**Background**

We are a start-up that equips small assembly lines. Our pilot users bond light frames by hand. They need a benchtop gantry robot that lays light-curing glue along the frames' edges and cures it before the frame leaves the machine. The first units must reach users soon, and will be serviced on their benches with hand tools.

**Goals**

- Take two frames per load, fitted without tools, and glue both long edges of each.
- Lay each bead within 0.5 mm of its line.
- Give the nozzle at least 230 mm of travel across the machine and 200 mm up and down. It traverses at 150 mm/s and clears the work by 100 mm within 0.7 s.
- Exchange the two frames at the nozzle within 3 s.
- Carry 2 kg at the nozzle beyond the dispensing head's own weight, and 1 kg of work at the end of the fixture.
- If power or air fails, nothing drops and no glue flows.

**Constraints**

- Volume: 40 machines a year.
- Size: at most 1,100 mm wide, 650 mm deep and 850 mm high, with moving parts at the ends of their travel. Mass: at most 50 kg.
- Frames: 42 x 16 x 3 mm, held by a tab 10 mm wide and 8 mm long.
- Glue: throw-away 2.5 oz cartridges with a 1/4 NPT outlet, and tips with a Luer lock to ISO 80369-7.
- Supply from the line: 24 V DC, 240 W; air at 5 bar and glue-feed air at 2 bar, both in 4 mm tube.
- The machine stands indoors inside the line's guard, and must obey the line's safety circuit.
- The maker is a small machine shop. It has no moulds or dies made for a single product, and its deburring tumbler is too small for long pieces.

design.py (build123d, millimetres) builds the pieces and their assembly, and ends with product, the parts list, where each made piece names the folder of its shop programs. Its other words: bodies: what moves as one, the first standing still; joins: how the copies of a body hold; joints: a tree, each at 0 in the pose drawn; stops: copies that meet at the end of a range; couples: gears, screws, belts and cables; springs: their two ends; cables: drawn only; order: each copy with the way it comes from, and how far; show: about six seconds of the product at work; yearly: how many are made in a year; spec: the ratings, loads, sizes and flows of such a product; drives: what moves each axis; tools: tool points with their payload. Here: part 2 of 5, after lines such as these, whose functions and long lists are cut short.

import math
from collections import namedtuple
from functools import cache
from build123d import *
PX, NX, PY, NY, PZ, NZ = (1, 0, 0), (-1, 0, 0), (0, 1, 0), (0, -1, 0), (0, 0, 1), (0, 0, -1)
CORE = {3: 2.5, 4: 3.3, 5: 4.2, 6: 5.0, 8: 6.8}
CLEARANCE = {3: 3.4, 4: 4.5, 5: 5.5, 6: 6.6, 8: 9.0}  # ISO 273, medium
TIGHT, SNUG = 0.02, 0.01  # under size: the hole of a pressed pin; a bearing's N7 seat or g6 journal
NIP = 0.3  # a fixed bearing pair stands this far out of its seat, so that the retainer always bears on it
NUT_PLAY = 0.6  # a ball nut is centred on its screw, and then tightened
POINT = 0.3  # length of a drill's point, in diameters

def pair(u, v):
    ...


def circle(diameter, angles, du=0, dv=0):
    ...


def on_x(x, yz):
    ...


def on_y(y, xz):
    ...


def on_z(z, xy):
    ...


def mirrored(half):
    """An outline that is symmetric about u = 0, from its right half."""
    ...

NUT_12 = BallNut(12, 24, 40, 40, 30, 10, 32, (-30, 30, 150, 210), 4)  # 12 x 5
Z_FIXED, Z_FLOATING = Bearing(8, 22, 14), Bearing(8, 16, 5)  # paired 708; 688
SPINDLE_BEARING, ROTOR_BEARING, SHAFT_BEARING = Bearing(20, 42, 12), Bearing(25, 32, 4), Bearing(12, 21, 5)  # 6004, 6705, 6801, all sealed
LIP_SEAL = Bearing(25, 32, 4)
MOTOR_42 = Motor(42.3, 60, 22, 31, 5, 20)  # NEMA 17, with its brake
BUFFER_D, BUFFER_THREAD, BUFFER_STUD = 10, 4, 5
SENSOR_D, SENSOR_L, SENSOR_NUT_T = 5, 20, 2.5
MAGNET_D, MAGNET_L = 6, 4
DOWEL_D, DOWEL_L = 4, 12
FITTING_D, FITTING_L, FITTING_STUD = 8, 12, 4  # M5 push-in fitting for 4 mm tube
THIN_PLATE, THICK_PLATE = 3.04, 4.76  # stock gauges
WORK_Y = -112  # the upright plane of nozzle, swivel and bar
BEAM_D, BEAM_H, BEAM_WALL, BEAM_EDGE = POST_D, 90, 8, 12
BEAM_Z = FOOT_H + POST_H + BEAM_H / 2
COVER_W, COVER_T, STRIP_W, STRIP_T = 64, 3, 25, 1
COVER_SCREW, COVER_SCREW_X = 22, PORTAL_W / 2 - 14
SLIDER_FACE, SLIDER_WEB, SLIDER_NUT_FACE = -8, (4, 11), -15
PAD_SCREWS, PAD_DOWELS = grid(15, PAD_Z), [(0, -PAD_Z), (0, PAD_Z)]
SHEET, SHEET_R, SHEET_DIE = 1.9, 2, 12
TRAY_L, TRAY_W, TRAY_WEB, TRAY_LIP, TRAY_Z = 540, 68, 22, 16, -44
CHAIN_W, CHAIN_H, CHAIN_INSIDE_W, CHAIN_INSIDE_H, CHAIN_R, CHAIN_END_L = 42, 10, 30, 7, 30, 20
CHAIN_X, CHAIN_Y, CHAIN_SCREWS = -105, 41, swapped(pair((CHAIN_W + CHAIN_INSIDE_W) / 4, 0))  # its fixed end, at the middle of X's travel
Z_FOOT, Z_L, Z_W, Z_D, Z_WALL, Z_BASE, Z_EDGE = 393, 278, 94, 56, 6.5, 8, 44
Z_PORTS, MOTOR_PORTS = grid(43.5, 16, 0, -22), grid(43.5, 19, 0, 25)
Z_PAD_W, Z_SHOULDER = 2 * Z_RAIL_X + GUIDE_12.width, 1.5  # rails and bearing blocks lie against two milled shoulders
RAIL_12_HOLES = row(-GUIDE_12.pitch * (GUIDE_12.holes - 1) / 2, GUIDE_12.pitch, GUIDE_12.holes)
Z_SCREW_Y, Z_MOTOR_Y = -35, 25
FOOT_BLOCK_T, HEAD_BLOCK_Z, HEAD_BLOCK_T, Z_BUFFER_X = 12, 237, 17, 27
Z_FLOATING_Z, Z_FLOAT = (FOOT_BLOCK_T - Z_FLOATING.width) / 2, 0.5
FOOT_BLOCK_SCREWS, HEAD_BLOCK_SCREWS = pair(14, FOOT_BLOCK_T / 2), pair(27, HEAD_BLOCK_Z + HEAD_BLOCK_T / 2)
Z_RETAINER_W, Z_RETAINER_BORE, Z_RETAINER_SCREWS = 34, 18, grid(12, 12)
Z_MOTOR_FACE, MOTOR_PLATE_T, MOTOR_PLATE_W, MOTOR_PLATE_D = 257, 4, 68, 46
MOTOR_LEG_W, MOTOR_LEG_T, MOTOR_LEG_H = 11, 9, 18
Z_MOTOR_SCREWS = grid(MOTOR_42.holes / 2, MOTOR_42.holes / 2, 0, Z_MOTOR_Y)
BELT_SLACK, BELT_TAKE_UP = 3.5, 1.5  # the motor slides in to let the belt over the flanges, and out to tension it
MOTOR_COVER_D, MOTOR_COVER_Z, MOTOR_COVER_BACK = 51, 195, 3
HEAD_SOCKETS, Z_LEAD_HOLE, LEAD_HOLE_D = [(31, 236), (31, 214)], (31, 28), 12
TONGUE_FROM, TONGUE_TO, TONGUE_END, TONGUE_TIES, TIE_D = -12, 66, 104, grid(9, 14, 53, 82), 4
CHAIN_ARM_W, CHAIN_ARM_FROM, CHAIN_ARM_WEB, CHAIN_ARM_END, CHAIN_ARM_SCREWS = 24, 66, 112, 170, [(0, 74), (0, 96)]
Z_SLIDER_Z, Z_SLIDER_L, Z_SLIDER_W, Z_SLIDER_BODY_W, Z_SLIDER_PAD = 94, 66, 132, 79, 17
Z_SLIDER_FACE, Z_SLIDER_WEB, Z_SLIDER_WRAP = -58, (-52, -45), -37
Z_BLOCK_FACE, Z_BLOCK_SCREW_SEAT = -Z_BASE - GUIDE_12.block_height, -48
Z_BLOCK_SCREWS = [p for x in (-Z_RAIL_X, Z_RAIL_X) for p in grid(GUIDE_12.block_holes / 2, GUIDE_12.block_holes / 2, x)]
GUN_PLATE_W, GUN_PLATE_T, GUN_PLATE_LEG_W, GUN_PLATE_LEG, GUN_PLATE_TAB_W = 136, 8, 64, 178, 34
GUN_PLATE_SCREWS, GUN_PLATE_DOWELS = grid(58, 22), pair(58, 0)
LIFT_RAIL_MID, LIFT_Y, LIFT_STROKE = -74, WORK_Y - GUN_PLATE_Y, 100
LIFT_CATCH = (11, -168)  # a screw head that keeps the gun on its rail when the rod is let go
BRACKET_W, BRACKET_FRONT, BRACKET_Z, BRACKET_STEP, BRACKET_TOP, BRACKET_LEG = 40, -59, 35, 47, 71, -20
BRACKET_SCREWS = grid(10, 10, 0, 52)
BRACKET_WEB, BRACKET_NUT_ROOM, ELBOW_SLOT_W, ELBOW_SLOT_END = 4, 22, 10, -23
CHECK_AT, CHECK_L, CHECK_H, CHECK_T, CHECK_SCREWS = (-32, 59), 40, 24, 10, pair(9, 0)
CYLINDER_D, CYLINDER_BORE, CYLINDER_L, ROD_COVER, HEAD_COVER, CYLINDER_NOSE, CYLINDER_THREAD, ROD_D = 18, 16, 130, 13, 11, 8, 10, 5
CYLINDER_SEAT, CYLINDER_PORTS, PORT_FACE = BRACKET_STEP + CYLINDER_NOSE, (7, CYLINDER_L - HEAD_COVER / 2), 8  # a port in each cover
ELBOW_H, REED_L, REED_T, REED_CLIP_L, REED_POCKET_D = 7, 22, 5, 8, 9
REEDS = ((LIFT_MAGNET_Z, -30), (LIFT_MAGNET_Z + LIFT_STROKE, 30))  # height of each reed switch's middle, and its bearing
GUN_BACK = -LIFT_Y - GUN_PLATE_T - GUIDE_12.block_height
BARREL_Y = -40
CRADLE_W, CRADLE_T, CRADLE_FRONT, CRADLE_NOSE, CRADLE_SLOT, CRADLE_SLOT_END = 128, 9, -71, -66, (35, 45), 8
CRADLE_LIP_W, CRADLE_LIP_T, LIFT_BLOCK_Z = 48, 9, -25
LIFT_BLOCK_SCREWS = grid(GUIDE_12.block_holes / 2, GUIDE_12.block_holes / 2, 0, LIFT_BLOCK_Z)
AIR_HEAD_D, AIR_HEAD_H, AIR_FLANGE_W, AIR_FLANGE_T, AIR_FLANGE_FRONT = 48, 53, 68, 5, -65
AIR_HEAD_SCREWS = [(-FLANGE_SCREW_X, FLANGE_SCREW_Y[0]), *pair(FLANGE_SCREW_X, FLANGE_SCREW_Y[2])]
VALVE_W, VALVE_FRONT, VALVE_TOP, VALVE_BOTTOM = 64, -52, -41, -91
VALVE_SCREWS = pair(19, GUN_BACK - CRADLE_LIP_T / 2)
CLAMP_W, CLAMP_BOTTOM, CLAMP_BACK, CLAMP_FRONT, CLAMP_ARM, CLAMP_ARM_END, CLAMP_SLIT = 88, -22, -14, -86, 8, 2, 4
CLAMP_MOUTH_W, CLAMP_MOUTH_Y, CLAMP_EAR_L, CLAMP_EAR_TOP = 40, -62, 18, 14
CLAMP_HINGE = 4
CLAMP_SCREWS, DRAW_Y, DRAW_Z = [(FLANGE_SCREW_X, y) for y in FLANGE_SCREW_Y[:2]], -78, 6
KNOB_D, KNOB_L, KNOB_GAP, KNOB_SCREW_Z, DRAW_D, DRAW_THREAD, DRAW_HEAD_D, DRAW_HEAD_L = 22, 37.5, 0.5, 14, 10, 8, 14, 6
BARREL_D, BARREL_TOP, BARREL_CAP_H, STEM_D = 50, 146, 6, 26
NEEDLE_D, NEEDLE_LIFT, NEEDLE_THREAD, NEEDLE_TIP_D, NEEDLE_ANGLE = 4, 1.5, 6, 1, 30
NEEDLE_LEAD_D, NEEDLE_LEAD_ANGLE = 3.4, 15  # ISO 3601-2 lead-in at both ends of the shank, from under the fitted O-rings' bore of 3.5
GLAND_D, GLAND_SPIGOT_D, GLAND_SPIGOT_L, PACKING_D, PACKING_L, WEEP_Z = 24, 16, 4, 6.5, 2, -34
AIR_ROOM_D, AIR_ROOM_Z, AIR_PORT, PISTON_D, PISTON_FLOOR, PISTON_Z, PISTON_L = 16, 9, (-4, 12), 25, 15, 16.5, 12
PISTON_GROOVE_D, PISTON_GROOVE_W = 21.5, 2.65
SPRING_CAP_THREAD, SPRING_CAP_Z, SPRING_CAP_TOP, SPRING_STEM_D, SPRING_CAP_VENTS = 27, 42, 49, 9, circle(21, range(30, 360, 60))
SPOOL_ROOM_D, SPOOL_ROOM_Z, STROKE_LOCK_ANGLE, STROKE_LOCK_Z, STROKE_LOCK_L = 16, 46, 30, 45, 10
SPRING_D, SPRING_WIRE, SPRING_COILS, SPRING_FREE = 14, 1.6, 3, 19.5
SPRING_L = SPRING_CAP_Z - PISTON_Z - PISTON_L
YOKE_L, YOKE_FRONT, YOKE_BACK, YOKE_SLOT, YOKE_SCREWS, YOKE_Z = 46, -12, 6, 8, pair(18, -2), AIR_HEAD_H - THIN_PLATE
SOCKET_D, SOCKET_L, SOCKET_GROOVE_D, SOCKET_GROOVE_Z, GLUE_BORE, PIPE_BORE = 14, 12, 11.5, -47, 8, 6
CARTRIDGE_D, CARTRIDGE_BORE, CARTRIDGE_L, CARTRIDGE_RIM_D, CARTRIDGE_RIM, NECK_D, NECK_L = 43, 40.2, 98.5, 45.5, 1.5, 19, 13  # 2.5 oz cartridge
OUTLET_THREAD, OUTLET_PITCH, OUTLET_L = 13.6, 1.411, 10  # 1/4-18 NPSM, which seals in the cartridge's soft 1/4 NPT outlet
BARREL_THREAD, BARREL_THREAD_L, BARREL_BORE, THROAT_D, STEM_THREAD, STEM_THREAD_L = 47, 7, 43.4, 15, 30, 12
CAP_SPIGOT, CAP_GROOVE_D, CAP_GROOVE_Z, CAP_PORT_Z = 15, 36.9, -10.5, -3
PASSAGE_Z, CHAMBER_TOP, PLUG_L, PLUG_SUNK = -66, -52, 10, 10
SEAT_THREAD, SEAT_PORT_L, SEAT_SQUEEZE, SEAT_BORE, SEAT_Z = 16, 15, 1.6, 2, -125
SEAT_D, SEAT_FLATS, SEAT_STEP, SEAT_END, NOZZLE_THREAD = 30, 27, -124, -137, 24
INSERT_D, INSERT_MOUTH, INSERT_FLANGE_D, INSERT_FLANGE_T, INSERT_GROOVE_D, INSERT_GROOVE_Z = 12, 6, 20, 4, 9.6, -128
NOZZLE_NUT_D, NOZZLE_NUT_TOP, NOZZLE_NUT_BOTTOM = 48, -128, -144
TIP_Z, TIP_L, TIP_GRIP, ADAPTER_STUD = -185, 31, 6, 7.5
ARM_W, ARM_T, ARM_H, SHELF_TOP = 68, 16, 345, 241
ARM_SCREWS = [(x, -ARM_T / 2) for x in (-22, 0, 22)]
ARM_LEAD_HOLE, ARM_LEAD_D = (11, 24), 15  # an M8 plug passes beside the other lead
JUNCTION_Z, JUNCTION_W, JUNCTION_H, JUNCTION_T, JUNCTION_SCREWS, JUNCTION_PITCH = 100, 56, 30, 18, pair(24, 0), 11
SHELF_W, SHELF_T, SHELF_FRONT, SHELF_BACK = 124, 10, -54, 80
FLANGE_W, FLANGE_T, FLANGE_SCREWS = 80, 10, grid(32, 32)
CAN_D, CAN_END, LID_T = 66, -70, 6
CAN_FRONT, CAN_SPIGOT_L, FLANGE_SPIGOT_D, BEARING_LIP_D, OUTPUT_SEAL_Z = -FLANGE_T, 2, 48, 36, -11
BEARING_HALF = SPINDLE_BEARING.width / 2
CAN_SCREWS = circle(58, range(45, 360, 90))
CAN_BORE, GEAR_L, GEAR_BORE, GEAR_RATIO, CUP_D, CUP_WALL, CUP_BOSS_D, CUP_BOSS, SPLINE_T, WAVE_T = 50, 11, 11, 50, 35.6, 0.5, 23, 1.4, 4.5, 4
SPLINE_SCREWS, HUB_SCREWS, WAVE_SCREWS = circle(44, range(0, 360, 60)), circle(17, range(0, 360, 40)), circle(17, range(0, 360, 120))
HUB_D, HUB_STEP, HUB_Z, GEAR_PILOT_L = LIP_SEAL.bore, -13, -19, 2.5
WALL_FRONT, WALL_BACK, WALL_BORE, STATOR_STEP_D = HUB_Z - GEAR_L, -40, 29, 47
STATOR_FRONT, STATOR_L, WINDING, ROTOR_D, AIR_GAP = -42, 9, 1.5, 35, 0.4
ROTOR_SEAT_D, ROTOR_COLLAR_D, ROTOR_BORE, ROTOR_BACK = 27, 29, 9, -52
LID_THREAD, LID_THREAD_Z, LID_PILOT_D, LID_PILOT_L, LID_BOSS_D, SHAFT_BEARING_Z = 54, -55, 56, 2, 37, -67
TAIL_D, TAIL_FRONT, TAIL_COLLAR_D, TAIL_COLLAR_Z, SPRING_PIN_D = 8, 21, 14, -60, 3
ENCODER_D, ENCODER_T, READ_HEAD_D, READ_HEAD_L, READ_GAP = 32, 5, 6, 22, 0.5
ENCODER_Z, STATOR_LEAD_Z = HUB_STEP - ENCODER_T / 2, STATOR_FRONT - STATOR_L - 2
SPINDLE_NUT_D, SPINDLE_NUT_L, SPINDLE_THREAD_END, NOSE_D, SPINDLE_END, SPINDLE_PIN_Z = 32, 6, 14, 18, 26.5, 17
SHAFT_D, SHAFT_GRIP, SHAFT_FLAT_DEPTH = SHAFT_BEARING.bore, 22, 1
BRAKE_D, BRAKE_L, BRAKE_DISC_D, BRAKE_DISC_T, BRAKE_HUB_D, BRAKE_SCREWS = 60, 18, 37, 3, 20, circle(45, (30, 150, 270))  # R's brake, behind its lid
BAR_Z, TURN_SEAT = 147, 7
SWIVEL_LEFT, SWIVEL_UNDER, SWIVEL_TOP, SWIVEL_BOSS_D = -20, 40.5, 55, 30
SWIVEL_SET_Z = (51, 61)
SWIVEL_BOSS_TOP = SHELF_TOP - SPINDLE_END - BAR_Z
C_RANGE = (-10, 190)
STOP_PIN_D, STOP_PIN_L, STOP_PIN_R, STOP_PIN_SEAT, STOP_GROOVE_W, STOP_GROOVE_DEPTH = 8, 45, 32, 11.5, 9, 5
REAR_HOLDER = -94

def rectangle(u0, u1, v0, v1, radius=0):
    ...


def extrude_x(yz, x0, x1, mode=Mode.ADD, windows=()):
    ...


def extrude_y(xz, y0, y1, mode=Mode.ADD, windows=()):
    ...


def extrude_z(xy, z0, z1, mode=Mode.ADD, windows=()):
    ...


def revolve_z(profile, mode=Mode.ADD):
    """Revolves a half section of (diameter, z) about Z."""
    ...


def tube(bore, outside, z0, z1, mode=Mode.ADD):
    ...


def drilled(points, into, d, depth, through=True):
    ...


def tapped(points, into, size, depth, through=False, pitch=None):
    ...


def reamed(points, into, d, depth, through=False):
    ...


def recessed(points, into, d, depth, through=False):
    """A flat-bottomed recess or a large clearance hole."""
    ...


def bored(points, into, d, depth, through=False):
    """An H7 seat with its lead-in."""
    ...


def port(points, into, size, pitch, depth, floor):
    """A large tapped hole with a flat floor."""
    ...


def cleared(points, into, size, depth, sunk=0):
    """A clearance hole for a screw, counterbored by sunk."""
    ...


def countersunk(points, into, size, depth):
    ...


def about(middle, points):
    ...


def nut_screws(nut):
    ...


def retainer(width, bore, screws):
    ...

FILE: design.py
@cache
def make_motor_floor():
    """Shuts the motor cover from below; its tongue takes leads and tubes back over the beam."""
    half = Z_W / 2
    plan = [(-half, 0), (half, 0), (half, MOTOR_COVER_D - 20, 3), (TONGUE_TO, MOTOR_COVER_D - 20, 3), (TONGUE_TO, TONGUE_END, 3),
            (TONGUE_FROM, TONGUE_END, 3), (TONGUE_FROM, MOTOR_COVER_D, 3), (-half, MOTOR_COVER_D)]
    with BuildPart() as floor:
        extrude_z(plan, 0, THIN_PLATE)
        cleared(on_z(0, MOTOR_PORTS), PZ, 3, THIN_PLATE)
        drilled(on_z(0, TONGUE_TIES), PZ, TIE_D, THIN_PLATE)
        drilled(on_z(0, [Z_LEAD_HOLE]), PZ, LEAD_HOLE_D, THIN_PLATE)
        cleared(on_z(0, CHAIN_ARM_SCREWS), PZ, 3, THIN_PLATE)
    return floor.part


CLINCH_HOLE = 4.2
CHAIN_ARM_TOP, CHAIN_ARM_Y = MOTOR_COVER_Z - THIN_PLATE, BEAM_D + CHAIN_Y - SLIDER_FACE
CHAIN_ARM_DROP = Z_FOOT + CHAIN_ARM_TOP - BEAM_Z - TRAY_Z - SHEET - 2 * CHAIN_R


@cache
def make_chain_arm():
    """Hangs from the tongue behind the beam and draws the energy chain; z from its top."""
    outer, front, under = SHEET_R + SHEET, CHAIN_ARM_WEB - SHEET, -CHAIN_ARM_DROP - SHEET
    side = [(CHAIN_ARM_FROM, 0), (CHAIN_ARM_WEB, 0, outer), (CHAIN_ARM_WEB, -CHAIN_ARM_DROP, SHEET_R), (CHAIN_ARM_END, -CHAIN_ARM_DROP),
            (CHAIN_ARM_END, under), (front, under, outer), (front, -SHEET, SHEET_R), (CHAIN_ARM_FROM, -SHEET)]
    with BuildPart() as arm:
        extrude_x(side, -CHAIN_ARM_W / 2, CHAIN_ARM_W / 2)
        drilled(on_z(0, CHAIN_ARM_SCREWS), NZ, CLINCH_HOLE, SHEET)
        cleared(on_z(under, about((0, CHAIN_ARM_Y), CHAIN_SCREWS)), PZ, 3, SHEET)
    return arm.part


def z_block(thickness, screws):
    """What both bearing blocks share: they stand on the rail pad and carry the cover."""
    half = (Z_PAD_W - 0.06) / 2
    extrude_z(rectangle(-half, half, COVER_T - Z_D, -Z_BASE), 0, thickness)
    tapped(on_y(-Z_BASE, [(x, thickness / 2) for x, _ in screws]), NY, 4, 10)
    tapped(on_y(COVER_T - Z_D, pair(COVER_SCREW, thickness / 2)), PY, 3, 7)


@cache
def make_foot_block():
    floor = Z_FLOATING_Z - Z_FLOAT
    with BuildPart() as block:
        z_block(FOOT_BLOCK_T, FOOT_BLOCK_SCREWS)
        bored([(0, Z_SCREW_Y, FOOT_BLOCK_T)], NZ, Z_FLOATING.outside, FOOT_BLOCK_T - floor)
        recessed([(0, Z_SCREW_Y, floor)], NZ, Z_FLOATING.outside - 2, floor, through=True)
        tapped([(Z_BUFFER_X, Z_SCREW_Y, FOOT_BLOCK_T)], NZ, BUFFER_THREAD, BUFFER_STUD + 2)
    return block.part


@cache
def make_head_block():
    floor = HEAD_BLOCK_T + NIP - Z_FIXED.width
    with BuildPart() as block:
        z_block(HEAD_BLOCK_T, HEAD_BLOCK_SCREWS)
        bored([(0, Z_SCREW_Y, HEAD_BLOCK_T)], NZ, Z_FIXED.outside, HEAD_BLOCK_T - floor)
        recessed([(0, Z_SCREW_Y, floor)], NZ, Z_RETAINER_BORE, floor, through=True)
        tapped(on_z(HEAD_BLOCK_T, [(x, Z_SCREW_Y + y) for x, y in Z_RETAINER_SCREWS]), NZ, 3, 7)
        tapped([(-Z_BUFFER_X, Z_SCREW_Y, 0)], PZ, BUFFER_THREAD, BUFFER_STUD + 2)
        tapped([(Z_BUFFER_X, Z_SCREW_Y, 0)], PZ, SENSOR_D, HEAD_BLOCK_T, through=True, pitch=0.5)
    return block.part


@cache
def make_z_retainer():
    return retainer(Z_RETAINER_W, Z_RETAINER_BORE, Z_RETAINER_SCREWS)


@cache
def make_motor_plate():
    """z from the motor's face; the motor's pilot and screws slide in slots."""
    half = MOTOR_PLATE_W / 2
    with BuildPart() as plate:
        extrude_z(rectangle(-half, half, 0, MOTOR_PLATE_D), 0, MOTOR_PLATE_T)
        for x in (-half, half - MOTOR_LEG_W):
            extrude_z(rectangle(x, x + MOTOR_LEG_W, 0, MOTOR_LEG_T), -MOTOR_LEG_H, 0)
        with BuildSketch():
            for places, width in (([(0, Z_MOTOR_Y)], MOTOR_42.pilot + 0.2), (Z_MOTOR_SCREWS, CLEARANCE[3])):
                with Locations(about((0, (BELT_TAKE_UP - BELT_SLACK) / 2), places)):
                    SlotCenterToCenter(BELT_SLACK + BELT_TAKE_UP, width, rotation=90)
        extrude(amount=MOTOR_PLATE_T, mode=Mode.SUBTRACT)
        cleared(on_y(0, [(x, z - Z_MOTOR_FACE) for x, z in HEAD_BLOCK_SCREWS]), PY, 4, MOTOR_LEG_T)
    return plate.part


@cache
def make_z_slider():
    outer, inner, body, (web_front, web_back), half = Z_SLIDER_W / 2, Z_SLIDER_W / 2 - Z_SLIDER_PAD, Z_SLIDER_BODY_W / 2, Z_SLIDER_WEB, Z_SLIDER_L / 2
    section = mirrored([(inner, web_front), (inner, Z_SLIDER_FACE), (outer, Z_SLIDER_FACE), (outer, Z_SLIDER_WRAP), (inner, Z_SLIDER_WRAP),
                        (inner, web_back), (body, web_back), (body, Z_BLOCK_FACE)])
    with BuildPart() as slider:
        extrude_z(section, -half, half)
        bored([(0, Z_SCREW_Y, half)], NZ, NUT_12.body + NUT_PLAY, NUT_12.length - NUT_12.flange_length + 2)
        recessed([(Z_BUFFER_X, Z_SCREW_Y, half)], NZ, MAGNET_D + 0.1, MAGNET_L)
        drilled([(0, Z_SCREW_Y, -half)], PZ, NUT_12.screw + 4, Z_SLIDER_L - NUT_12.length + NUT_12.flange_length - 2)
        tapped(on_z(half, [(x, Z_SCREW_Y + y) for x, y in nut_screws(NUT_12)]), NZ, 4, 12)
        cleared(on_y(web_front, Z_BLOCK_SCREWS), PY, 3, Z_BLOCK_FACE - web_front, sunk=Z_BLOCK_SCREW_SEAT - web_front)
        tapped(on_y(Z_SLIDER_FACE, GUN_PLATE_SCREWS), PY, 4, 10)
        reamed(on_y(Z_SLIDER_FACE, GUN_PLATE_DOWELS), PY, DOWEL_D - TIGHT, DOWEL_L / 2)
    return slider.part


# ================================================================ gun plate and lift
LIFT_RAIL_SCREWS = [(0, LIFT_RAIL_MID + z) for z in RAIL_12_HOLES]


@cache
def make_gun_plate():
    half = Z_SLIDER_L / 2
    face = mirrored([(GUN_PLATE_LEG_W / 2, -GUN_PLATE_LEG), (GUN_PLATE_LEG_W / 2, -half, 7), (GUN_PLATE_W / 2, -half), (GUN_PLATE_W / 2, half),
                     (GUN_PLATE_TAB_W / 2, half, 7), (GUN_PLATE_TAB_W / 2, BRACKET_TOP - 2)])
    with BuildPart() as plate:
        extrude_y(face, -GUN_PLATE_T, 0)
        cleared(on_y(-GUN_PLATE_T, GUN_PLATE_SCREWS), PY, 4, GUN_PLATE_T, sunk=4)
        tapped(on_y(-GUN_PLATE_T, LIFT_RAIL_SCREWS), PY, 3, GUN_PLATE_T, through=True)
        tapped(on_y(-GUN_PLATE_T, [LIFT_CATCH]), PY, 5, GUN_PLATE_T, through=True)
        cleared(on_y(0, BRACKET_SCREWS), NY, 4, GUN_PLATE_T, sunk=4)
        reamed(on_y(0, GUN_PLATE_DOWELS), NY, DOWEL_D + 0.03, GUN_PLATE_T, through=True)
    return plate.part


@cache
def make_cylinder_bracket():
    """The slot behind the cylinder takes the elbow of its lower port, and the pocket beside it the lower reed switch."""
    side = [(-GUN_PLATE_T, BRACKET_Z), (-GUN_PLATE_T, BRACKET_TOP), (BRACKET_FRONT, BRACKET_TOP), (BRACKET_FRONT, BRACKET_STEP), (BRACKET_LEG, BRACKET_STEP), (BRACKET_LEG, BRACKET_Z)]
    with BuildPart() as bracket:
        extrude_x(side, -BRACKET_W / 2, BRACKET_W / 2)
        recessed(on_z(BRACKET_TOP, circle(CYLINDER_D + REED_T, [REEDS[0][1]], 0, LIFT_Y)), NZ, REED_POCKET_D, BRACKET_TOP - CYLINDER_SEAT - 1)
        recessed([(0, LIFT_Y, BRACKET_TOP)], NZ, CYLINDER_D + 0.4, BRACKET_TOP - CYLINDER_SEAT)
        extrude_z(rectangle(-ELBOW_SLOT_W / 2, ELBOW_SLOT_W / 2, LIFT_Y, ELBOW_SLOT_END, 4.2), CYLINDER_SEAT + 1, BRACKET_TOP, Mode.SUBTRACT)
        drilled([(0, LIFT_Y, CYLINDER_SEAT)], NZ, CYLINDER_THREAD + 0.2, BRACKET_WEB)
        recessed([(0, LIFT_Y, BRACKET_STEP)], PZ, BRACKET_NUT_ROOM, CYLINDER_NOSE - BRACKET_WEB)
        tapped(on_x(BRACKET_W / 2, about(CHECK_AT, CHECK_SCREWS)), NX, 3, 7)
        tapped(on_y(-GUN_PLATE_T, BRACKET_SCREWS), NY, 4, 8)
    return bracket.part


# ================================================================ gun
@cache
def make_cradle():
    (slot_in, slot_out), half = CRADLE_SLOT, CRADLE_W / 2
    plan = mirrored([(slot_in, CRADLE_NOSE), (slot_in, CRADLE_SLOT_END, 4.2), (slot_out, CRADLE_SLOT_END, 4.2), (slot_out, CRADLE_FRONT), (half, CRADLE_FRONT), (half, GUN_BACK)])
    with BuildPart() as cradle:
        extrude_z(plan, -CRADLE_T, 0)
        extrude_z(rectangle(-CRADLE_LIP_W / 2, CRADLE_LIP_W / 2, GUN_BACK - CRADLE_LIP_T, GUN_BACK), VALVE_TOP, -CRADLE_T)
        recessed([(0, 0, -CRADLE_T)], PZ, GLAND_D + 0.4, CRADLE_T, through=True)
        recessed([(0, BARREL_Y, -CRADLE_T)], PZ, STEM_D + 1, CRADLE_T, through=True)
        tapped(on_z(-CRADLE_T, AIR_HEAD_SCREWS), PZ, 4, CRADLE_T, through=True)
        cleared(on_z(-CRADLE_T, CLAMP_SCREWS), PZ, 4, CRADLE_T)
        tapped(on_z(VALVE_TOP, VALVE_SCREWS), PZ, 4, 12)
        cleared(on_y(GUN_BACK, LIFT_BLOCK_SCREWS), NY, 3, CRADLE_LIP_T)
    return cradle.part


@cache
def make_barrel_clamp():
    """A slit collar that keeps the barrel from turning with its cap. Only the right jaw is bolted; the draw screw pulls the left one in about a thin web."""
    outer, inner = CLAMP_W / 2, CLAMP_W / 2 - CLAMP_ARM
    plan = mirrored([(CLAMP_MOUTH_W / 2, CLAMP_MOUTH_Y, 7), (CLAMP_MOUTH_W / 2, CLAMP_FRONT + 8), (CLAMP_MOUTH_W / 2 + 8, CLAMP_FRONT), (outer, CLAMP_FRONT),
                     (outer, CLAMP_ARM_END), (inner, CLAMP_ARM_END), (inner, CLAMP_BACK, 7)])
    with BuildPart() as clamp:
        extrude_z(plan, CLAMP_BOTTOM, -CRADLE_T)
        for x in (-outer, inner):
            extrude_z(rectangle(x, x + CLAMP_ARM, CLAMP_FRONT, CLAMP_ARM_END), -CRADLE_T, 0)
            extrude_z(rectangle(x, x + CLAMP_ARM, CLAMP_FRONT, CLAMP_FRONT + CLAMP_EAR_L), 0, CLAMP_EAR_TOP)
        bored([(0, BARREL_Y, -CRADLE_T)], NZ, STEM_D, -CRADLE_T - CLAMP_BOTTOM, through=True)
        extrude_z(rectangle(-CLAMP_SLIT / 2, CLAMP_SLIT / 2, CLAMP_MOUTH_Y - 5, CLAMP_BACK - CLAMP_HINGE, CLAMP_SLIT / 2 - 0.2), CLAMP_BOTTOM, -CRADLE_T, Mode.SUBTRACT)
        tapped(on_z(-CRADLE_T, CLAMP_SCREWS), NZ, 4, -CRADLE_T - CLAMP_BOTTOM, through=True)
        tapped([(-outer, DRAW_Y, DRAW_Z)], PX, DRAW_THREAD, CLAMP_ARM, through=True)
        drilled([(outer, DRAW_Y, DRAW_Z)], NX, DRAW_D + 0.5, CLAMP_ARM)
    return clamp.part


KNOB_PROFILE = [(0, 0), (KNOB_D - 4, 0), (KNOB_D, 2), (KNOB_D, KNOB_L - 12), (DRAW_D + 4, KNOB_L), (0, KNOB_L)]
KNOB_FOOT = CLAMP_ARM + KNOB_GAP - CLAMP_W  # from the draw screw's head
DRAW_PROFILE = [(0, DRAW_HEAD_L), (DRAW_HEAD_D - 1, DRAW_HEAD_L), (DRAW_HEAD_D, DRAW_HEAD_L - 0.5), (DRAW_HEAD_D, 0), (DRAW_D, 0), (DRAW_D, KNOB_FOOT + KNOB_L), (DRAW_THREAD, KNOB_FOOT + KNOB_L),
                (DRAW_THREAD, KNOB_FOOT + 4), (DRAW_THREAD - 1.8, KNOB_FOOT + 4), (DRAW_THREAD - 1.8, KNOB_FOOT + 1.5), (DRAW_THREAD, KNOB_FOOT + 1.5), (DRAW_THREAD, 1 - CLAMP_W),
                (DRAW_THREAD - 2, -CLAMP_W), (0, -CLAMP_W)]
DRAW_FLAT = (KNOB_FOOT + KNOB_SCREW_Z - 4, KNOB_FOOT + KNOB_SCREW_Z + 4)


@cache
def make_clamp_knob():
    """It turns the draw screw, and meets the left ear before the collar's hinge is overbent."""
    # The grip is knurled on the lathe and drawn plain
    with BuildPart() as knob:
        revolve_z(KNOB_PROFILE)
        reamed([(0, 0, KNOB_L)], NZ, DRAW_THREAD + 0.03, KNOB_L, through=True)
        tapped([(0, KNOB_D / 2, KNOB_SCREW_Z)], NY, 4, (KNOB_D - DRAW_THREAD) / 2 + 1, through=True)
    return knob.part


@cache
def make_draw_screw():
    with BuildPart() as screw:
        revolve_z(DRAW_PROFILE)
        extrude_z(rectangle(-DRAW_D, DRAW_D, DRAW_THREAD / 2 - SHAFT_FLAT_DEPTH, DRAW_D), *DRAW_FLAT, Mode.SUBTRACT)
    return screw.part


SPRING_CAP_RUN, STEM_THREAD_END = SPRING_CAP_Z - NEEDLE_LIFT - 1, AIR_HEAD_H - STEM_THREAD_L - 2.5
STROKE_LOCK_WAY = (*circle(2, [STROKE_LOCK_ANGLE + 180])[0], 0)


@cache
def make_air_head():
    """The needle's air cylinder at the back; the barrel screws in at the front."""
    packing = GLAND_SPIGOT_L + PACKING_L
    thread_floor, stem_floor = SPRING_CAP_RUN - 3, STEM_THREAD_END - 3
    with BuildPart() as head:
        extrude_z(rectangle(-AIR_FLANGE_W / 2, AIR_FLANGE_W / 2, AIR_FLANGE_FRONT, GUN_BACK, 3), 0, AIR_FLANGE_T)
        with BuildSketch():
            with Locations((0, BARREL_Y / 2)):
                SlotCenterToCenter(-BARREL_Y, AIR_HEAD_D, rotation=90)
        extrude(amount=AIR_HEAD_H)
        extrude_z(rectangle(-AIR_HEAD_D, AIR_HEAD_D, YOKE_FRONT - 0.2, YOKE_BACK + 0.2), YOKE_Z, AIR_HEAD_H, Mode.SUBTRACT)
        cleared(on_z(AIR_FLANGE_T, AIR_HEAD_SCREWS + CLAMP_SCREWS), NZ, 4, AIR_FLANGE_T)
        tapped(on_z(YOKE_Z, YOKE_SCREWS), NZ, 3, 8)
        tapped(on_z(STROKE_LOCK_Z, circle(AIR_HEAD_D, [STROKE_LOCK_ANGLE])), STROKE_LOCK_WAY, 4, (AIR_HEAD_D - SPRING_CAP_THREAD) / 2 + 1, through=True)
        port([(0, BARREL_Y, AIR_HEAD_H)], NZ, STEM_THREAD, 1.5, AIR_HEAD_H - STEM_THREAD_END, AIR_HEAD_H - stem_floor)
        bored([(0, BARREL_Y, stem_floor)], NZ, STEM_D + 0.3, stem_floor, through=True)
        recessed([(0, 0, AIR_HEAD_H)], NZ, SPRING_CAP_THREAD + 1, AIR_HEAD_H - SPRING_CAP_TOP - 0.5)
        port([(0, 0, SPRING_CAP_TOP + 0.5)], NZ, SPRING_CAP_THREAD, 1, SPRING_CAP_TOP + 0.5 - SPRING_CAP_RUN, SPRING_CAP_TOP + 0.5 - thread_floor)
        bored([(0, 0, thread_floor)], NZ, PISTON_D, thread_floor - PISTON_FLOOR)
        recessed([(0, 0, PISTON_FLOOR)], NZ, AIR_ROOM_D, PISTON_FLOOR - AIR_ROOM_Z)
        bored([(0, 0, 0)], PZ, GLAND_SPIGOT_D, GLAND_SPIGOT_L)
        recessed([(0, 0, GLAND_SPIGOT_L)], PZ, PACKING_D, PACKING_L)
        drilled([(0, 0, packing)], PZ, NEEDLE_D + 0.2, AIR_ROOM_Z - packing)
        drilled([(AIR_HEAD_D / 2, *AIR_PORT)], NX, CORE[5], AIR_HEAD_D / 2 - 4, through=False)
        tapped([(AIR_HEAD_D / 2, *AIR_PORT)], NX, 5, FITTING_STUD + 2)
    return head.part


@cache
def make_valve_block():
    """Glue comes down the feed pipe, along the cross passage and down round the needle; the plug, set in thread sealant, fills the passage up to the needle's chamber."""
    packing, port_floor = VALVE_TOP - GLAND_SPIGOT_L - PACKING_L, VALVE_BOTTOM + SEAT_PORT_L
    with BuildPart() as block:
        extrude_z(rectangle(-VALVE_W / 2, VALVE_W / 2, VALVE_FRONT, GUN_BACK, 1), VALVE_BOTTOM, VALVE_TOP)
        cleared(on_z(VALVE_TOP, VALVE_SCREWS), NZ, 4, VALVE_TOP - VALVE_BOTTOM)
        bored([(0, 0, VALVE_TOP)], NZ, GLAND_SPIGOT_D, GLAND_SPIGOT_L)
        recessed([(0, 0, VALVE_TOP - GLAND_SPIGOT_L)], NZ, PACKING_D, PACKING_L)
        drilled([(0, 0, packing)], NZ, NEEDLE_D + 0.2, packing - CHAMBER_TOP + 3)
        bored([(0, BARREL_Y, VALVE_TOP)], NZ, SOCKET_D, SOCKET_L)
        drilled([(0, BARREL_Y, VALVE_TOP - SOCKET_L)], NZ, GLUE_BORE, VALVE_TOP - SOCKET_L - PASSAGE_Z + 2.5, through=False)
        port([(0, 0, VALVE_BOTTOM)], PZ, SEAT_THREAD, 1.5, SEAT_PORT_L - 2.25, SEAT_PORT_L)
        drilled([(0, 0, port_floor)], PZ, GLUE_BORE, CHAMBER_TOP - port_floor, through=False)
        recessed([(0, GUN_BACK, PASSAGE_Z)], NY, 7, PLUG_SUNK)
        drilled([(0, GUN_BACK - PLUG_SUNK, PASSAGE_Z)], NY, CORE[6], GUN_BACK - PLUG_SUNK - BARREL_Y - 2, through=False)
        tapped([(0, GUN_BACK - PLUG_SUNK, PASSAGE_Z)], NY, 6, PLUG_L + 2.5, through=True)
    return block.part


GLAND_PROFILE = [(NEEDLE_D + 0.5, VALVE_TOP - GLAND_SPIGOT_L + 0.1), (GLAND_SPIGOT_D - 1, VALVE_TOP - GLAND_SPIGOT_L + 0.1), (GLAND_SPIGOT_D - 0.04, VALVE_TOP - GLAND_SPIGOT_L + 0.6),
                 (GLAND_SPIGOT_D - 0.04, VALVE_TOP), (GLAND_D, VALVE_TOP), (GLAND_D, -0.2), (GLAND_SPIGOT_D - 0.04, -0.2), (GLAND_SPIGOT_D - 0.04, GLAND_SPIGOT_L - 0.7),
                 (GLAND_SPIGOT_D - 1, GLAND_SPIGOT_L - 0.2), (NEEDLE_D + 0.5, GLAND_SPIGOT_L - 0.2)]


@cache
def make_gland_sleeve():
    """Lines the air head up with the valve block and keeps both needle seals in; a leak shows at its weep hole."""
    with BuildPart() as sleeve:
        revolve_z(GLAND_PROFILE)
        drilled([(GLAND_D / 2, 0, WEEP_Z)], NX, 2, GLAND_D / 2 - 1)
    return sleeve.part


PISTON_PROFILE = [(0, 0), (PISTON_D - 1.1, 0), (PISTON_D - 0.1, 0.5), (PISTON_D - 0.1, (PISTON_L - PISTON_GROOVE_W) / 2), (PISTON_GROOVE_D, (PISTON_L - PISTON_GROOVE_W) / 2),
                  (PISTON_GROOVE_D, (PISTON_L + PISTON_GROOVE_W) / 2), (PISTON_D - 0.1, (PISTON_L + PISTON_GROOVE_W) / 2), (PISTON_D - 0.1, PISTON_L - 0.5), (PISTON_D - 1.1, PISTON_L), (0, PISTON_L)]


@cache
def make_piston():
    with BuildPart() as piston:
        revolve_z(PISTON_PROFILE)
        tapped([(0, 0, 0)], PZ, 3, NEEDLE_THREAD + 1)
    return piston.part


def needle_z(diameter):
    """Where the needle's cone has this diameter when it is shut."""
    return SEAT_Z + (diameter - SEAT_BORE) / 2 / math.tan(math.radians(NEEDLE_ANGLE))


NEEDLE_LEAD_L = (NEEDLE_D - NEEDLE_LEAD_D) / 2 / math.tan(math.radians(NEEDLE_LEAD_ANGLE))
NEEDLE_SHANK_Z = needle_z(NEEDLE_LEAD_D) + NEEDLE_LEAD_L
NEEDLE_PROFILE = [(0, needle_z(NEEDLE_TIP_D)), (NEEDLE_TIP_D, needle_z(NEEDLE_TIP_D)), (NEEDLE_LEAD_D, needle_z(NEEDLE_LEAD_D)), (NEEDLE_D, NEEDLE_SHANK_Z),
                  (NEEDLE_D, PISTON_Z - NEEDLE_LEAD_L), (NEEDLE_LEAD_D, PISTON_Z), (2.3, PISTON_Z), (2.3, PISTON_Z + 1.1),
                  (3, PISTON_Z + 1.1), (3, PISTON_Z + NEEDLE_THREAD - 0.4), (2.2, PISTON_Z + NEEDLE_THREAD), (0, PISTON_Z + NEEDLE_THREAD)]


@cache
def make_needle():
    """Either end opens the seals on a lead-in, whose edges are polished round."""
    with BuildPart() as needle:
        revolve_z(NEEDLE_PROFILE)
    return needle.part


SPRING_STOP = PISTON_Z + PISTON_L + NEEDLE_LIFT

SPRING_CAP_PROFILE = [(0, SPRING_STOP), (SPRING_STEM_D - 1, SPRING_STOP), (SPRING_STEM_D, SPRING_STOP + 0.5), (SPRING_STEM_D, SPRING_CAP_Z), (SPRING_CAP_THREAD - 1.4, SPRING_CAP_Z),
                      (SPRING_CAP_THREAD, SPRING_CAP_Z + 0.7), (SPRING_CAP_THREAD, SPRING_CAP_TOP - 0.7), (SPRING_CAP_THREAD - 1.4, SPRING_CAP_TOP),
                      (SPOOL_ROOM_D, SPRING_CAP_TOP), (SPOOL_ROOM_D, SPOOL_ROOM_Z), (0, SPOOL_ROOM_Z)]


@cache
def make_spring_cap():
    """The stroke adjuster: its stem stops the piston. A pin in one of the vents turns it, a sixth of a millimetre a hole, and a set screw locks it."""
    with BuildPart() as cap:
        revolve_z(SPRING_CAP_PROFILE)
        drilled(on_z(SPRING_CAP_TOP, SPRING_CAP_VENTS), NZ, 2, SPRING_CAP_TOP - SPRING_CAP_Z)
    return cap.part


@cache
def make_rod_yoke():
    """Hangs the gun on the rod's spool, which floats sideways in its slot."""
    with BuildPart() as yoke:
        extrude_z(rectangle(-YOKE_L / 2, YOKE_L / 2, YOKE_FRONT, YOKE_BACK, 1), 0, THIN_PLATE)
        with BuildSketch():
            with Locations((0, YOKE_BACK)):
                SlotCenterToCenter(2 * YOKE_BACK, YOKE_SLOT, rotation=90)
        extrude(amount=THIN_PLATE, mode=Mode.SUBTRACT)
        countersunk(on_z(THIN_PLATE, YOKE_SCREWS), NZ, 3, THIN_PLATE)
    return yoke.part


@cache
def make_valve_spring():
    with BuildPart() as spring:
        tube(SPRING_D - 2 * SPRING_WIRE, SPRING_D, 0, SPRING_L)
    return spring.part


SEAT_TOP, INSERT_TOP = VALVE_BOTTOM + SEAT_PORT_L - SEAT_SQUEEZE, needle_z(INSERT_MOUTH)
INSERT_ROOF = INSERT_TOP + 0.2
SEAT_PROFILE = [(GLUE_BORE, SEAT_TOP), (SEAT_THREAD - 2, SEAT_TOP), (SEAT_THREAD - 2, SEAT_TOP - 2), (SEAT_THREAD, SEAT_TOP - 3), (SEAT_THREAD, VALVE_BOTTOM + 3), (SEAT_THREAD - 2.3, VALVE_BOTTOM + 3),
                (SEAT_THREAD - 2.3, VALVE_BOTTOM), (SEAT_D, VALVE_BOTTOM), (SEAT_D, SEAT_STEP), (NOZZLE_THREAD - 1.6, SEAT_STEP), (NOZZLE_THREAD - 1.6, SEAT_STEP - 2), (NOZZLE_THREAD, SEAT_STEP - 2),
                (NOZZLE_THREAD, SEAT_END + 0.8), (NOZZLE_THREAD - 1.6, SEAT_END), (INSERT_D + 1, SEAT_END), (INSERT_D, SEAT_END + 1.5), (INSERT_D, INSERT_ROOF), (GLUE_BORE, INSERT_ROOF)]
SEAT_FLAT_Z = (VALVE_BOTTOM - 20, VALVE_BOTTOM - 6)


@cache
def make_valve_seat():
    with BuildPart() as body:
        revolve_z(SEAT_PROFILE)
        for y in (-SEAT_D, SEAT_FLATS / 2):
            extrude_z(rectangle(-SEAT_D, SEAT_D, y, y + SEAT_D - SEAT_FLATS / 2), *SEAT_FLAT_Z, Mode.SUBTRACT)
    return body.part


NOZZLE_NUT_FLOOR = SEAT_END - INSERT_FLANGE_T
INSERT_PROFILE = [(INSERT_MOUTH, INSERT_TOP), (INSERT_D - 1.05, INSERT_TOP), (INSERT_D - 0.05, INSERT_TOP - 0.5), (INSERT_D - 0.05, INSERT_GROOVE_Z + 1), (INSERT_GROOVE_D, INSERT_GROOVE_Z + 1),
                  (INSERT_GROOVE_D, INSERT_GROOVE_Z - 1), (INSERT_D - 0.05, INSERT_GROOVE_Z - 1), (INSERT_D - 0.05, SEAT_END), (INSERT_FLANGE_D, SEAT_END), (INSERT_FLANGE_D, NOZZLE_NUT_FLOOR),
                  (INSERT_D, NOZZLE_NUT_FLOOR), (INSERT_D, NOZZLE_NUT_BOTTOM + 0.5), (INSERT_D - 1, NOZZLE_NUT_BOTTOM), (SEAT_BORE, NOZZLE_NUT_BOTTOM), (SEAT_BORE, SEAT_Z)]


@cache
def make_seat_insert():
    """The wearing part of the valve: the needle beds into its cone. It carries the Luer adapter."""
    with BuildPart() as insert:
        revolve_z(INSERT_PROFILE)
        tapped([(0, 0, NOZZLE_NUT_BOTTOM)], PZ, 5, ADAPTER_STUD + 1.5)
    return insert.part


NOZZLE_NUT_PROFILE = [(NOZZLE_THREAD, NOZZLE_NUT_TOP), (NOZZLE_NUT_D - 3, NOZZLE_NUT_TOP), (NOZZLE_NUT_D, NOZZLE_NUT_TOP - 1.5), (NOZZLE_NUT_D, NOZZLE_NUT_BOTTOM + 4), (NOZZLE_NUT_D - 8, NOZZLE_NUT_BOTTOM),
                      (INSERT_D + 0.5, NOZZLE_NUT_BOTTOM), (INSERT_D + 0.5, NOZZLE_NUT_FLOOR), (NOZZLE_THREAD + 0.4, NOZZLE_NUT_FLOOR), (NOZZLE_THREAD + 0.4, NOZZLE_NUT_FLOOR + 3), (NOZZLE_THREAD, NOZZLE_NUT_FLOOR + 3)]


@cache
def make_nozzle_nut():
    """It clamps the seat insert by its flange."""
    # The grip is knurled on the lathe and drawn plain
    with BuildPart() as nut:
        revolve_z(NOZZLE_NUT_PROFILE)
    return nut.part


CARTRIDGE_TOP = BARREL_TOP - BARREL_THREAD_L
RIM_SEAT, NECK_END = CARTRIDGE_TOP - CARTRIDGE_RIM, CARTRIDGE_TOP - CARTRIDGE_L
BARREL_FLOOR, NECK_ROOM_D, NECK_ROOM_Z, STEM_END, STEM_TOP = NECK_END + NECK_L - 0.2, NECK_D + 1, NECK_END - 0.5, VALVE_TOP + 0.5, AIR_HEAD_H - STEM_THREAD_L
BARREL_PROFILE = [(THROAT_D, STEM_END), (STEM_D - 1.04, STEM_END), (STEM_D - 0.04, STEM_END + 1), (STEM_D - 0.04, STEM_TOP), (STEM_THREAD - 2, STEM_TOP), (STEM_THREAD, STEM_TOP + 1),
                  (STEM_THREAD, AIR_HEAD_H - 3), (STEM_THREAD - 2.3, AIR_HEAD_H - 3), (STEM_THREAD - 2.3, AIR_HEAD_H), (BARREL_D, AIR_HEAD_H), (BARREL_D, BARREL_TOP), (BARREL_THREAD, BARREL_TOP),
                  (BARREL_THREAD, RIM_SEAT + 2), (BARREL_THREAD + 0.2, RIM_SEAT + 2), (BARREL_THREAD + 0.2, RIM_SEAT), (BARREL_BORE, RIM_SEAT), (BARREL_BORE, BARREL_FLOOR + POINT * (BARREL_BORE - NECK_ROOM_D)),
                  (NECK_ROOM_D, BARREL_FLOOR), (NECK_ROOM_D, NECK_ROOM_Z), (THROAT_D, NECK_ROOM_Z - POINT * (NECK_ROOM_D - THROAT_D))]


@cache
def make_glue_barrel():
    """Bears the air pressure round a throw-away cartridge, and stays dry; it is screwed into the air head."""
    with BuildPart() as barrel:
        revolve_z(BARREL_PROFILE)
    return barrel.part


PIPE_D, PIPE_END, PIPE_TOP = SOCKET_D - 0.1, VALVE_TOP - SOCKET_L + 1, NECK_END + OUTLET_L
PIPE_PROFILE = [(PIPE_BORE, PIPE_END), (PIPE_D - 1, PIPE_END), (PIPE_D, PIPE_END + 1), (PIPE_D, SOCKET_GROOVE_Z - 1), (SOCKET_GROOVE_D, SOCKET_GROOVE_Z - 1), (SOCKET_GROOVE_D, SOCKET_GROOVE_Z + 1),
                (PIPE_D, SOCKET_GROOVE_Z + 1), (PIPE_D, NECK_END), (OUTLET_THREAD - 2, NECK_END), (OUTLET_THREAD - 2, NECK_END + 2), (OUTLET_THREAD, NECK_END + 2), (OUTLET_THREAD, PIPE_TOP - 1),
                (OUTLET_THREAD - 2, PIPE_TOP), (PIPE_BORE, PIPE_TOP)]


@cache
def make_feed_pipe():
    """It is screwed into each new cartridge, and goes down the barrel's stem with it into the valve block."""
    with BuildPart() as pipe:
        revolve_z(PIPE_PROFILE)
    return pipe.part


CAP_SPIGOT_D, CAP_SHOULDER = CARTRIDGE_BORE - 0.2, 0.2 - BARREL_THREAD_L
BARREL_CAP_PROFILE = [(0, BARREL_CAP_H), (BARREL_D - 1, BARREL_CAP_H), (BARREL_D, BARREL_CAP_H - 0.5), (BARREL_D, 0), (BARREL_THREAD - 1.6, 0), (BARREL_THREAD - 1.6, -1.6), (BARREL_THREAD, -1.6),
                      (BARREL_THREAD, CAP_SHOULDER + 0.6), (BARREL_THREAD - 1.2, CAP_SHOULDER), (CAP_SPIGOT_D, CAP_SHOULDER), (CAP_SPIGOT_D, CAP_GROOVE_Z + PISTON_GROOVE_W / 2),
                      (CAP_GROOVE_D, CAP_GROOVE_Z + PISTON_GROOVE_W / 2), (CAP_GROOVE_D, CAP_GROOVE_Z - PISTON_GROOVE_W / 2), (CAP_SPIGOT_D, CAP_GROOVE_Z - PISTON_GROOVE_W / 2),
                      (CAP_SPIGOT_D, 1 - CAP_SPIGOT), (CAP_SPIGOT_D - 2, -CAP_SPIGOT), (0, -CAP_SPIGOT)]


@cache
def make_barrel_cap():
    """Its spigot seals in the cartridge. The air fitting is sunk on its axis, so that it turns in its own room."""
    # The grip is knurled on the lathe and drawn plain
    with BuildPart() as cap:
        revolve_z(BARREL_CAP_PROFILE)
        tube(0, FITTING_D + 2, CAP_PORT_Z, BARREL_CAP_H, Mode.SUBTRACT)
        tapped([(0, 0, -CAP_SPIGOT)], PZ, 5, CAP_SPIGOT + CAP_PORT_Z, through=True)
    return cap.part


# ================================================================ drop arm, shelf and swivel bracket
@cache
def make_drop_arm():
    """y from its back, z from the shelf."""
    mount = BEAM_Z - SHELF_TOP
    with BuildPart() as arm:
        extrude_z(rectangle(-ARM_W / 2, ARM_W / 2, -ARM_T, 0), 0, ARM_H)
        tapped(on_y(0, [(x, mount + z) for x, z in PAD_SCREWS]), NY, 5, 9)
        reamed(on_y(0, [(x, mount + z) for x, z in PAD_DOWELS]), NY, DOWEL_D + 0.03, DOWEL_L / 2 + 1)
        drilled(on_y(0, [ARM_LEAD_HOLE]), NY, ARM_LEAD_D, ARM_T)
        tapped(on_y(0, about((0, JUNCTION_Z), JUNCTION_SCREWS)), NY, 3, 8)
        tapped(on_z(0, ARM_SCREWS), PZ, 6, 17)
    return arm.part


SHELF_TAB = SLIDER_FACE - WORK_Y
STOP_GROOVE_PLAY = math.degrees((STOP_GROOVE_W - STOP_PIN_D) / 2 / STOP_PIN_R)


@cache
def make_shelf():
    """From the swivel's axis and its own top; the arm stands on its tab. The ends of the groove underneath stop C."""
    plan = mirrored([(SHELF_W / 2, SHELF_FRONT), (SHELF_W / 2, SHELF_BACK), (ARM_W / 2, SHELF_BACK, 7), (ARM_W / 2, SHELF_TAB)])
    with BuildPart() as shelf:
        extrude_z(plan, -SHELF_T, 0)
        with BuildSketch(Plane.XY.offset(-SHELF_T)):
            with BuildLine(mode=Mode.PRIVATE):
                track = CenterArc((0, 0), STOP_PIN_R, 90 + C_RANGE[0] + STOP_GROOVE_PLAY, C_RANGE[1] - C_RANGE[0] - 2 * STOP_GROOVE_PLAY)
            SlotArc(track, STOP_GROOVE_W)
        extrude(amount=STOP_GROOVE_DEPTH, mode=Mode.SUBTRACT)
        bored([(0, 0, 0)], NZ, FLANGE_SPIGOT_D, BEARING_HALF + 0.1)
        recessed([(0, 0, -BEARING_HALF - 0.1)], NZ, BEARING_LIP_D, SHELF_T - BEARING_HALF - 0.1, through=True)
        cleared(on_z(0, FLANGE_SCREWS), NZ, 5, SHELF_T)
        cleared(on_z(0, [(x, SHELF_TAB + y) for x, y in ARM_SCREWS]), NZ, 6, SHELF_T)
    return shelf.part


@cache
def make_swivel_bracket():
    half, right = FLANGE_W / 2, TURN_SEAT + SHELF_T
    side = [(TURN_SEAT, -half), (right, -half), (right, SWIVEL_TOP), (SWIVEL_LEFT, SWIVEL_TOP), (SWIVEL_LEFT, SWIVEL_UNDER), (TURN_SEAT, SWIVEL_UNDER)]
    with BuildPart() as bracket:
        extrude_y(side, -half, half)
        tube(0, SWIVEL_BOSS_D, SWIVEL_TOP, SWIVEL_BOSS_TOP)
        reamed([(0, 0, SWIVEL_BOSS_TOP)], NZ, SHAFT_D + 0.02, SWIVEL_BOSS_TOP - SWIVEL_UNDER, through=True)
        for x, z in zip((right, SWIVEL_BOSS_D / 2), SWIVEL_SET_Z):
            tapped([(x, 0, z)], NX, 5, x - SHAFT_D / 2 + 1, through=True)
        reamed([(0, STOP_PIN_R, SWIVEL_TOP)], NZ, STOP_PIN_D - TIGHT, SWIVEL_TOP - SWIVEL_UNDER, through=True)
        bored([(TURN_SEAT, 0, 0)], PX, FLANGE_SPIGOT_D, BEARING_HALF + 0.1)
        recessed([(TURN_SEAT + BEARING_HALF + 0.1, 0, 0)], PX, BEARING_LIP_D, SHELF_T - BEARING_HALF - 0.1, through=True)
        cleared(on_x(right, FLANGE_SCREWS), NX, 5, SHELF_T)
    return bracket.part


# ================================================================ rotary drive
@cache
def make_rotary_flange():
    half, seal_front = FLANGE_W / 2, OUTPUT_SEAL_Z + LIP_SEAL.width
    with BuildPart() as flange:
        extrude_z(rectangle(-half, half, -half, half, 3), -FLANGE_T, 0)
        tube(0, FLANGE_SPIGOT_D - 0.04, 0, BEARING_HALF - 0.5)
        tube(0, CAN_BORE - 0.02, CAN_FRONT - CAN_SPIGOT_L, CAN_FRONT)
        bored([(0, 0, BEARING_HALF - 0.5)], NZ, SPINDLE_BEARING.outside - SNUG, SPINDLE_BEARING.width - 0.5)
        recessed([(0, 0, -BEARING_HALF)], NZ, BEARING_LIP_D, -BEARING_HALF - seal_front)
        bored([(0, 0, seal_front)], NZ, LIP_SEAL.outside, LIP_SEAL.width)
        recessed([(0, 0, OUTPUT_SEAL_Z)], NZ, WALL_BORE, OUTPUT_SEAL_Z - CAN_FRONT + CAN_SPIGOT_L, through=True)
        cleared(on_z(0, CAN_SCREWS), NZ, 3, -CAN_FRONT, sunk=3.2)
        tapped(on_z(0, FLANGE_SCREWS), NZ, 5, FLANGE_T, through=True)
    return flange.part


CAN_BACK, MOTOR_SEAL_Z = CAN_END + LID_T, WALL_FRONT - LIP_SEAL.width
ROTOR_SEAT, REAR_SEAT, SHAFT_SEAT = ROTOR_BEARING.outside, ROTOR_BEARING.outside - SNUG, SHAFT_BEARING.outside - SNUG
CAN_PROFILE = [(CAN_BORE + 1, CAN_FRONT), (CAN_D - 1, CAN_FRONT), (CAN_D, CAN_FRONT - 0.5), (CAN_D, CAN_BACK), (LID_PILOT_D + 0.6, CAN_BACK), (LID_PILOT_D, CAN_BACK + 0.3), (LID_PILOT_D, CAN_BACK + LID_PILOT_L + 0.5),
               (LID_THREAD, CAN_BACK + LID_PILOT_L + 0.5), (LID_THREAD, LID_THREAD_Z), (LID_THREAD + 0.4, LID_THREAD_Z), (LID_THREAD + 0.4, LID_THREAD_Z + 3), (CAN_BORE + 1, LID_THREAD_Z + 3), (CAN_BORE, LID_THREAD_Z + 3.5),
               (CAN_BORE, STATOR_FRONT), (STATOR_STEP_D, STATOR_FRONT), (STATOR_STEP_D, WALL_BACK), (ROTOR_BEARING.outside + 1, WALL_BACK), (ROTOR_SEAT, WALL_BACK + 0.5),
               (ROTOR_SEAT, WALL_BACK + ROTOR_BEARING.width), (WALL_BORE, WALL_BACK + ROTOR_BEARING.width), (WALL_BORE, MOTOR_SEAL_Z), (LIP_SEAL.outside, MOTOR_SEAL_Z),
               (LIP_SEAL.outside, WALL_FRONT - 0.5), (LIP_SEAL.outside + 1, WALL_FRONT), (CAN_BORE, WALL_FRONT), (CAN_BORE, CAN_FRONT - 0.5)]


@cache
def make_rotary_housing():
    wall = (CAN_D - CAN_BORE) / 2
    with BuildPart() as housing:
        revolve_z(CAN_PROFILE)
        tapped(on_z(CAN_FRONT, CAN_SCREWS), NZ, 3, 10)
        tapped(on_z(WALL_FRONT, SPLINE_SCREWS), NZ, 3, WALL_FRONT - WALL_BACK, through=True)
        tapped([(0, CAN_D / 2, ENCODER_Z)], NY, READ_HEAD_D, wall + 0.5, through=True, pitch=0.5)
        drilled([(0, CAN_D / 2, STATOR_LEAD_Z)], NY, 5, wall + 0.5)
    return housing.part


LID_SEAT = ROTOR_BACK - ROTOR_BEARING.width - 0.1
LID_PROFILE = [(SHAFT_D + 1, CAN_END), (CAN_D - 1, CAN_END), (CAN_D, CAN_END + 0.5), (CAN_D, CAN_BACK), (LID_PILOT_D - 0.03, CAN_BACK), (LID_PILOT_D - 0.03, CAN_BACK + LID_PILOT_L),
               (LID_THREAD - 1.6, CAN_BACK + LID_PILOT_L), (LID_THREAD - 1.6, CAN_BACK + LID_PILOT_L + 2), (LID_THREAD, CAN_BACK + LID_PILOT_L + 2), (LID_THREAD, LID_THREAD_Z - 0.8), (LID_THREAD - 1.6, LID_THREAD_Z),
               (LID_BOSS_D, LID_THREAD_Z), (LID_BOSS_D, ROTOR_BACK), (ROTOR_BEARING.outside + 1, ROTOR_BACK), (REAR_SEAT, ROTOR_BACK - 0.5), (REAR_SEAT, LID_SEAT),
               (WALL_BORE, LID_SEAT), (WALL_BORE, TAIL_COLLAR_Z), (SHAFT_BEARING.outside + 1, TAIL_COLLAR_Z), (SHAFT_SEAT, TAIL_COLLAR_Z - 0.5), (SHAFT_SEAT, SHAFT_BEARING_Z), (SHAFT_BEARING.outside - 4, SHAFT_BEARING_Z),
               (SHAFT_BEARING.outside - 4, SHAFT_BEARING_Z - 1), (SHAFT_D + 1, SHAFT_BEARING_Z - 1)]


@cache
def make_rotary_lid():
    with BuildPart() as lid:
        revolve_z(LID_PROFILE)
        drilled([(0, CAN_D / 2, CAN_END + LID_T / 2)], NY, 3, 3, through=False)  # for the hook spanner
        tapped(on_z(CAN_END, BRAKE_SCREWS), PZ, 3, 9)  # only R's lid carries a brake
    return lid.part


SPINDLE_D, GEAR_PILOT_D, HUB_PILOT_END = SPINDLE_BEARING.bore, GEAR_BORE - SNUG, HUB_Z - GEAR_PILOT_L
SHAFT_FRONT, SHAFT_REAR = SPINDLE_END + SHAFT_GRIP, REAR_HOLDER - SHAFT_GRIP
SPINDLE_PROFILE = [(0, HUB_PILOT_END), (GEAR_BORE - 0.6, HUB_PILOT_END), (GEAR_PILOT_D, HUB_PILOT_END + 0.3), (GEAR_PILOT_D, HUB_Z), (CUP_BOSS_D - 0.6, HUB_Z), (CUP_BOSS_D, HUB_Z + 0.3), (CUP_BOSS_D, HUB_STEP),
                   (HUB_D, HUB_STEP), (HUB_D, -BEARING_HALF - 1), (HUB_D - 1, -BEARING_HALF), (SPINDLE_D, -BEARING_HALF), (SPINDLE_D, BEARING_HALF - 1.5), (SPINDLE_D - 1.6, BEARING_HALF - 1.5),
                   (SPINDLE_D - 1.6, BEARING_HALF + 0.5), (SPINDLE_D, BEARING_HALF + 0.5), (SPINDLE_D, SPINDLE_THREAD_END - 1), (NOSE_D, SPINDLE_THREAD_END), (NOSE_D, SPINDLE_END - 0.5), (NOSE_D - 1, SPINDLE_END),
                   (SHAFT_D, SPINDLE_END), (SHAFT_D, SHAFT_FRONT - 0.5), (SHAFT_D - 1, SHAFT_FRONT), (0, SHAFT_FRONT)]


def set_screw_flat(z0, z1):
    """It stops short of the shaft's end, so that a slack screw still keeps its piece on."""
    extrude_z(rectangle(-SHAFT_D, SHAFT_D, SHAFT_D / 2 - SHAFT_FLAT_DEPTH, SHAFT_D), z0, z1, Mode.SUBTRACT)


@cache
def make_spindle():
    """Its pilot centres the flexspline; the tail shaft in its bore reaches back to the bearing in the lid."""
    with BuildPart() as spindle:
        revolve_z(SPINDLE_PROFILE)
        set_screw_flat(SPINDLE_END + 3, SHAFT_FRONT - 2)
        reamed([(0, 0, HUB_PILOT_END)], PZ, TAIL_D + 0.02, TAIL_FRONT + 0.5 - HUB_PILOT_END)
        tapped(on_z(HUB_Z, HUB_SCREWS), PZ, 3, 7.5)
        drilled([(0, NOSE_D / 2, SPINDLE_PIN_Z)], NY, SPRING_PIN_D, NOSE_D)
    return spindle.part


ROTOR_END, REAR_JOURNAL = ROTOR_BACK - ROTOR_BEARING.width, ROTOR_BEARING.bore - SNUG  # the rear bearing comes off with the lid
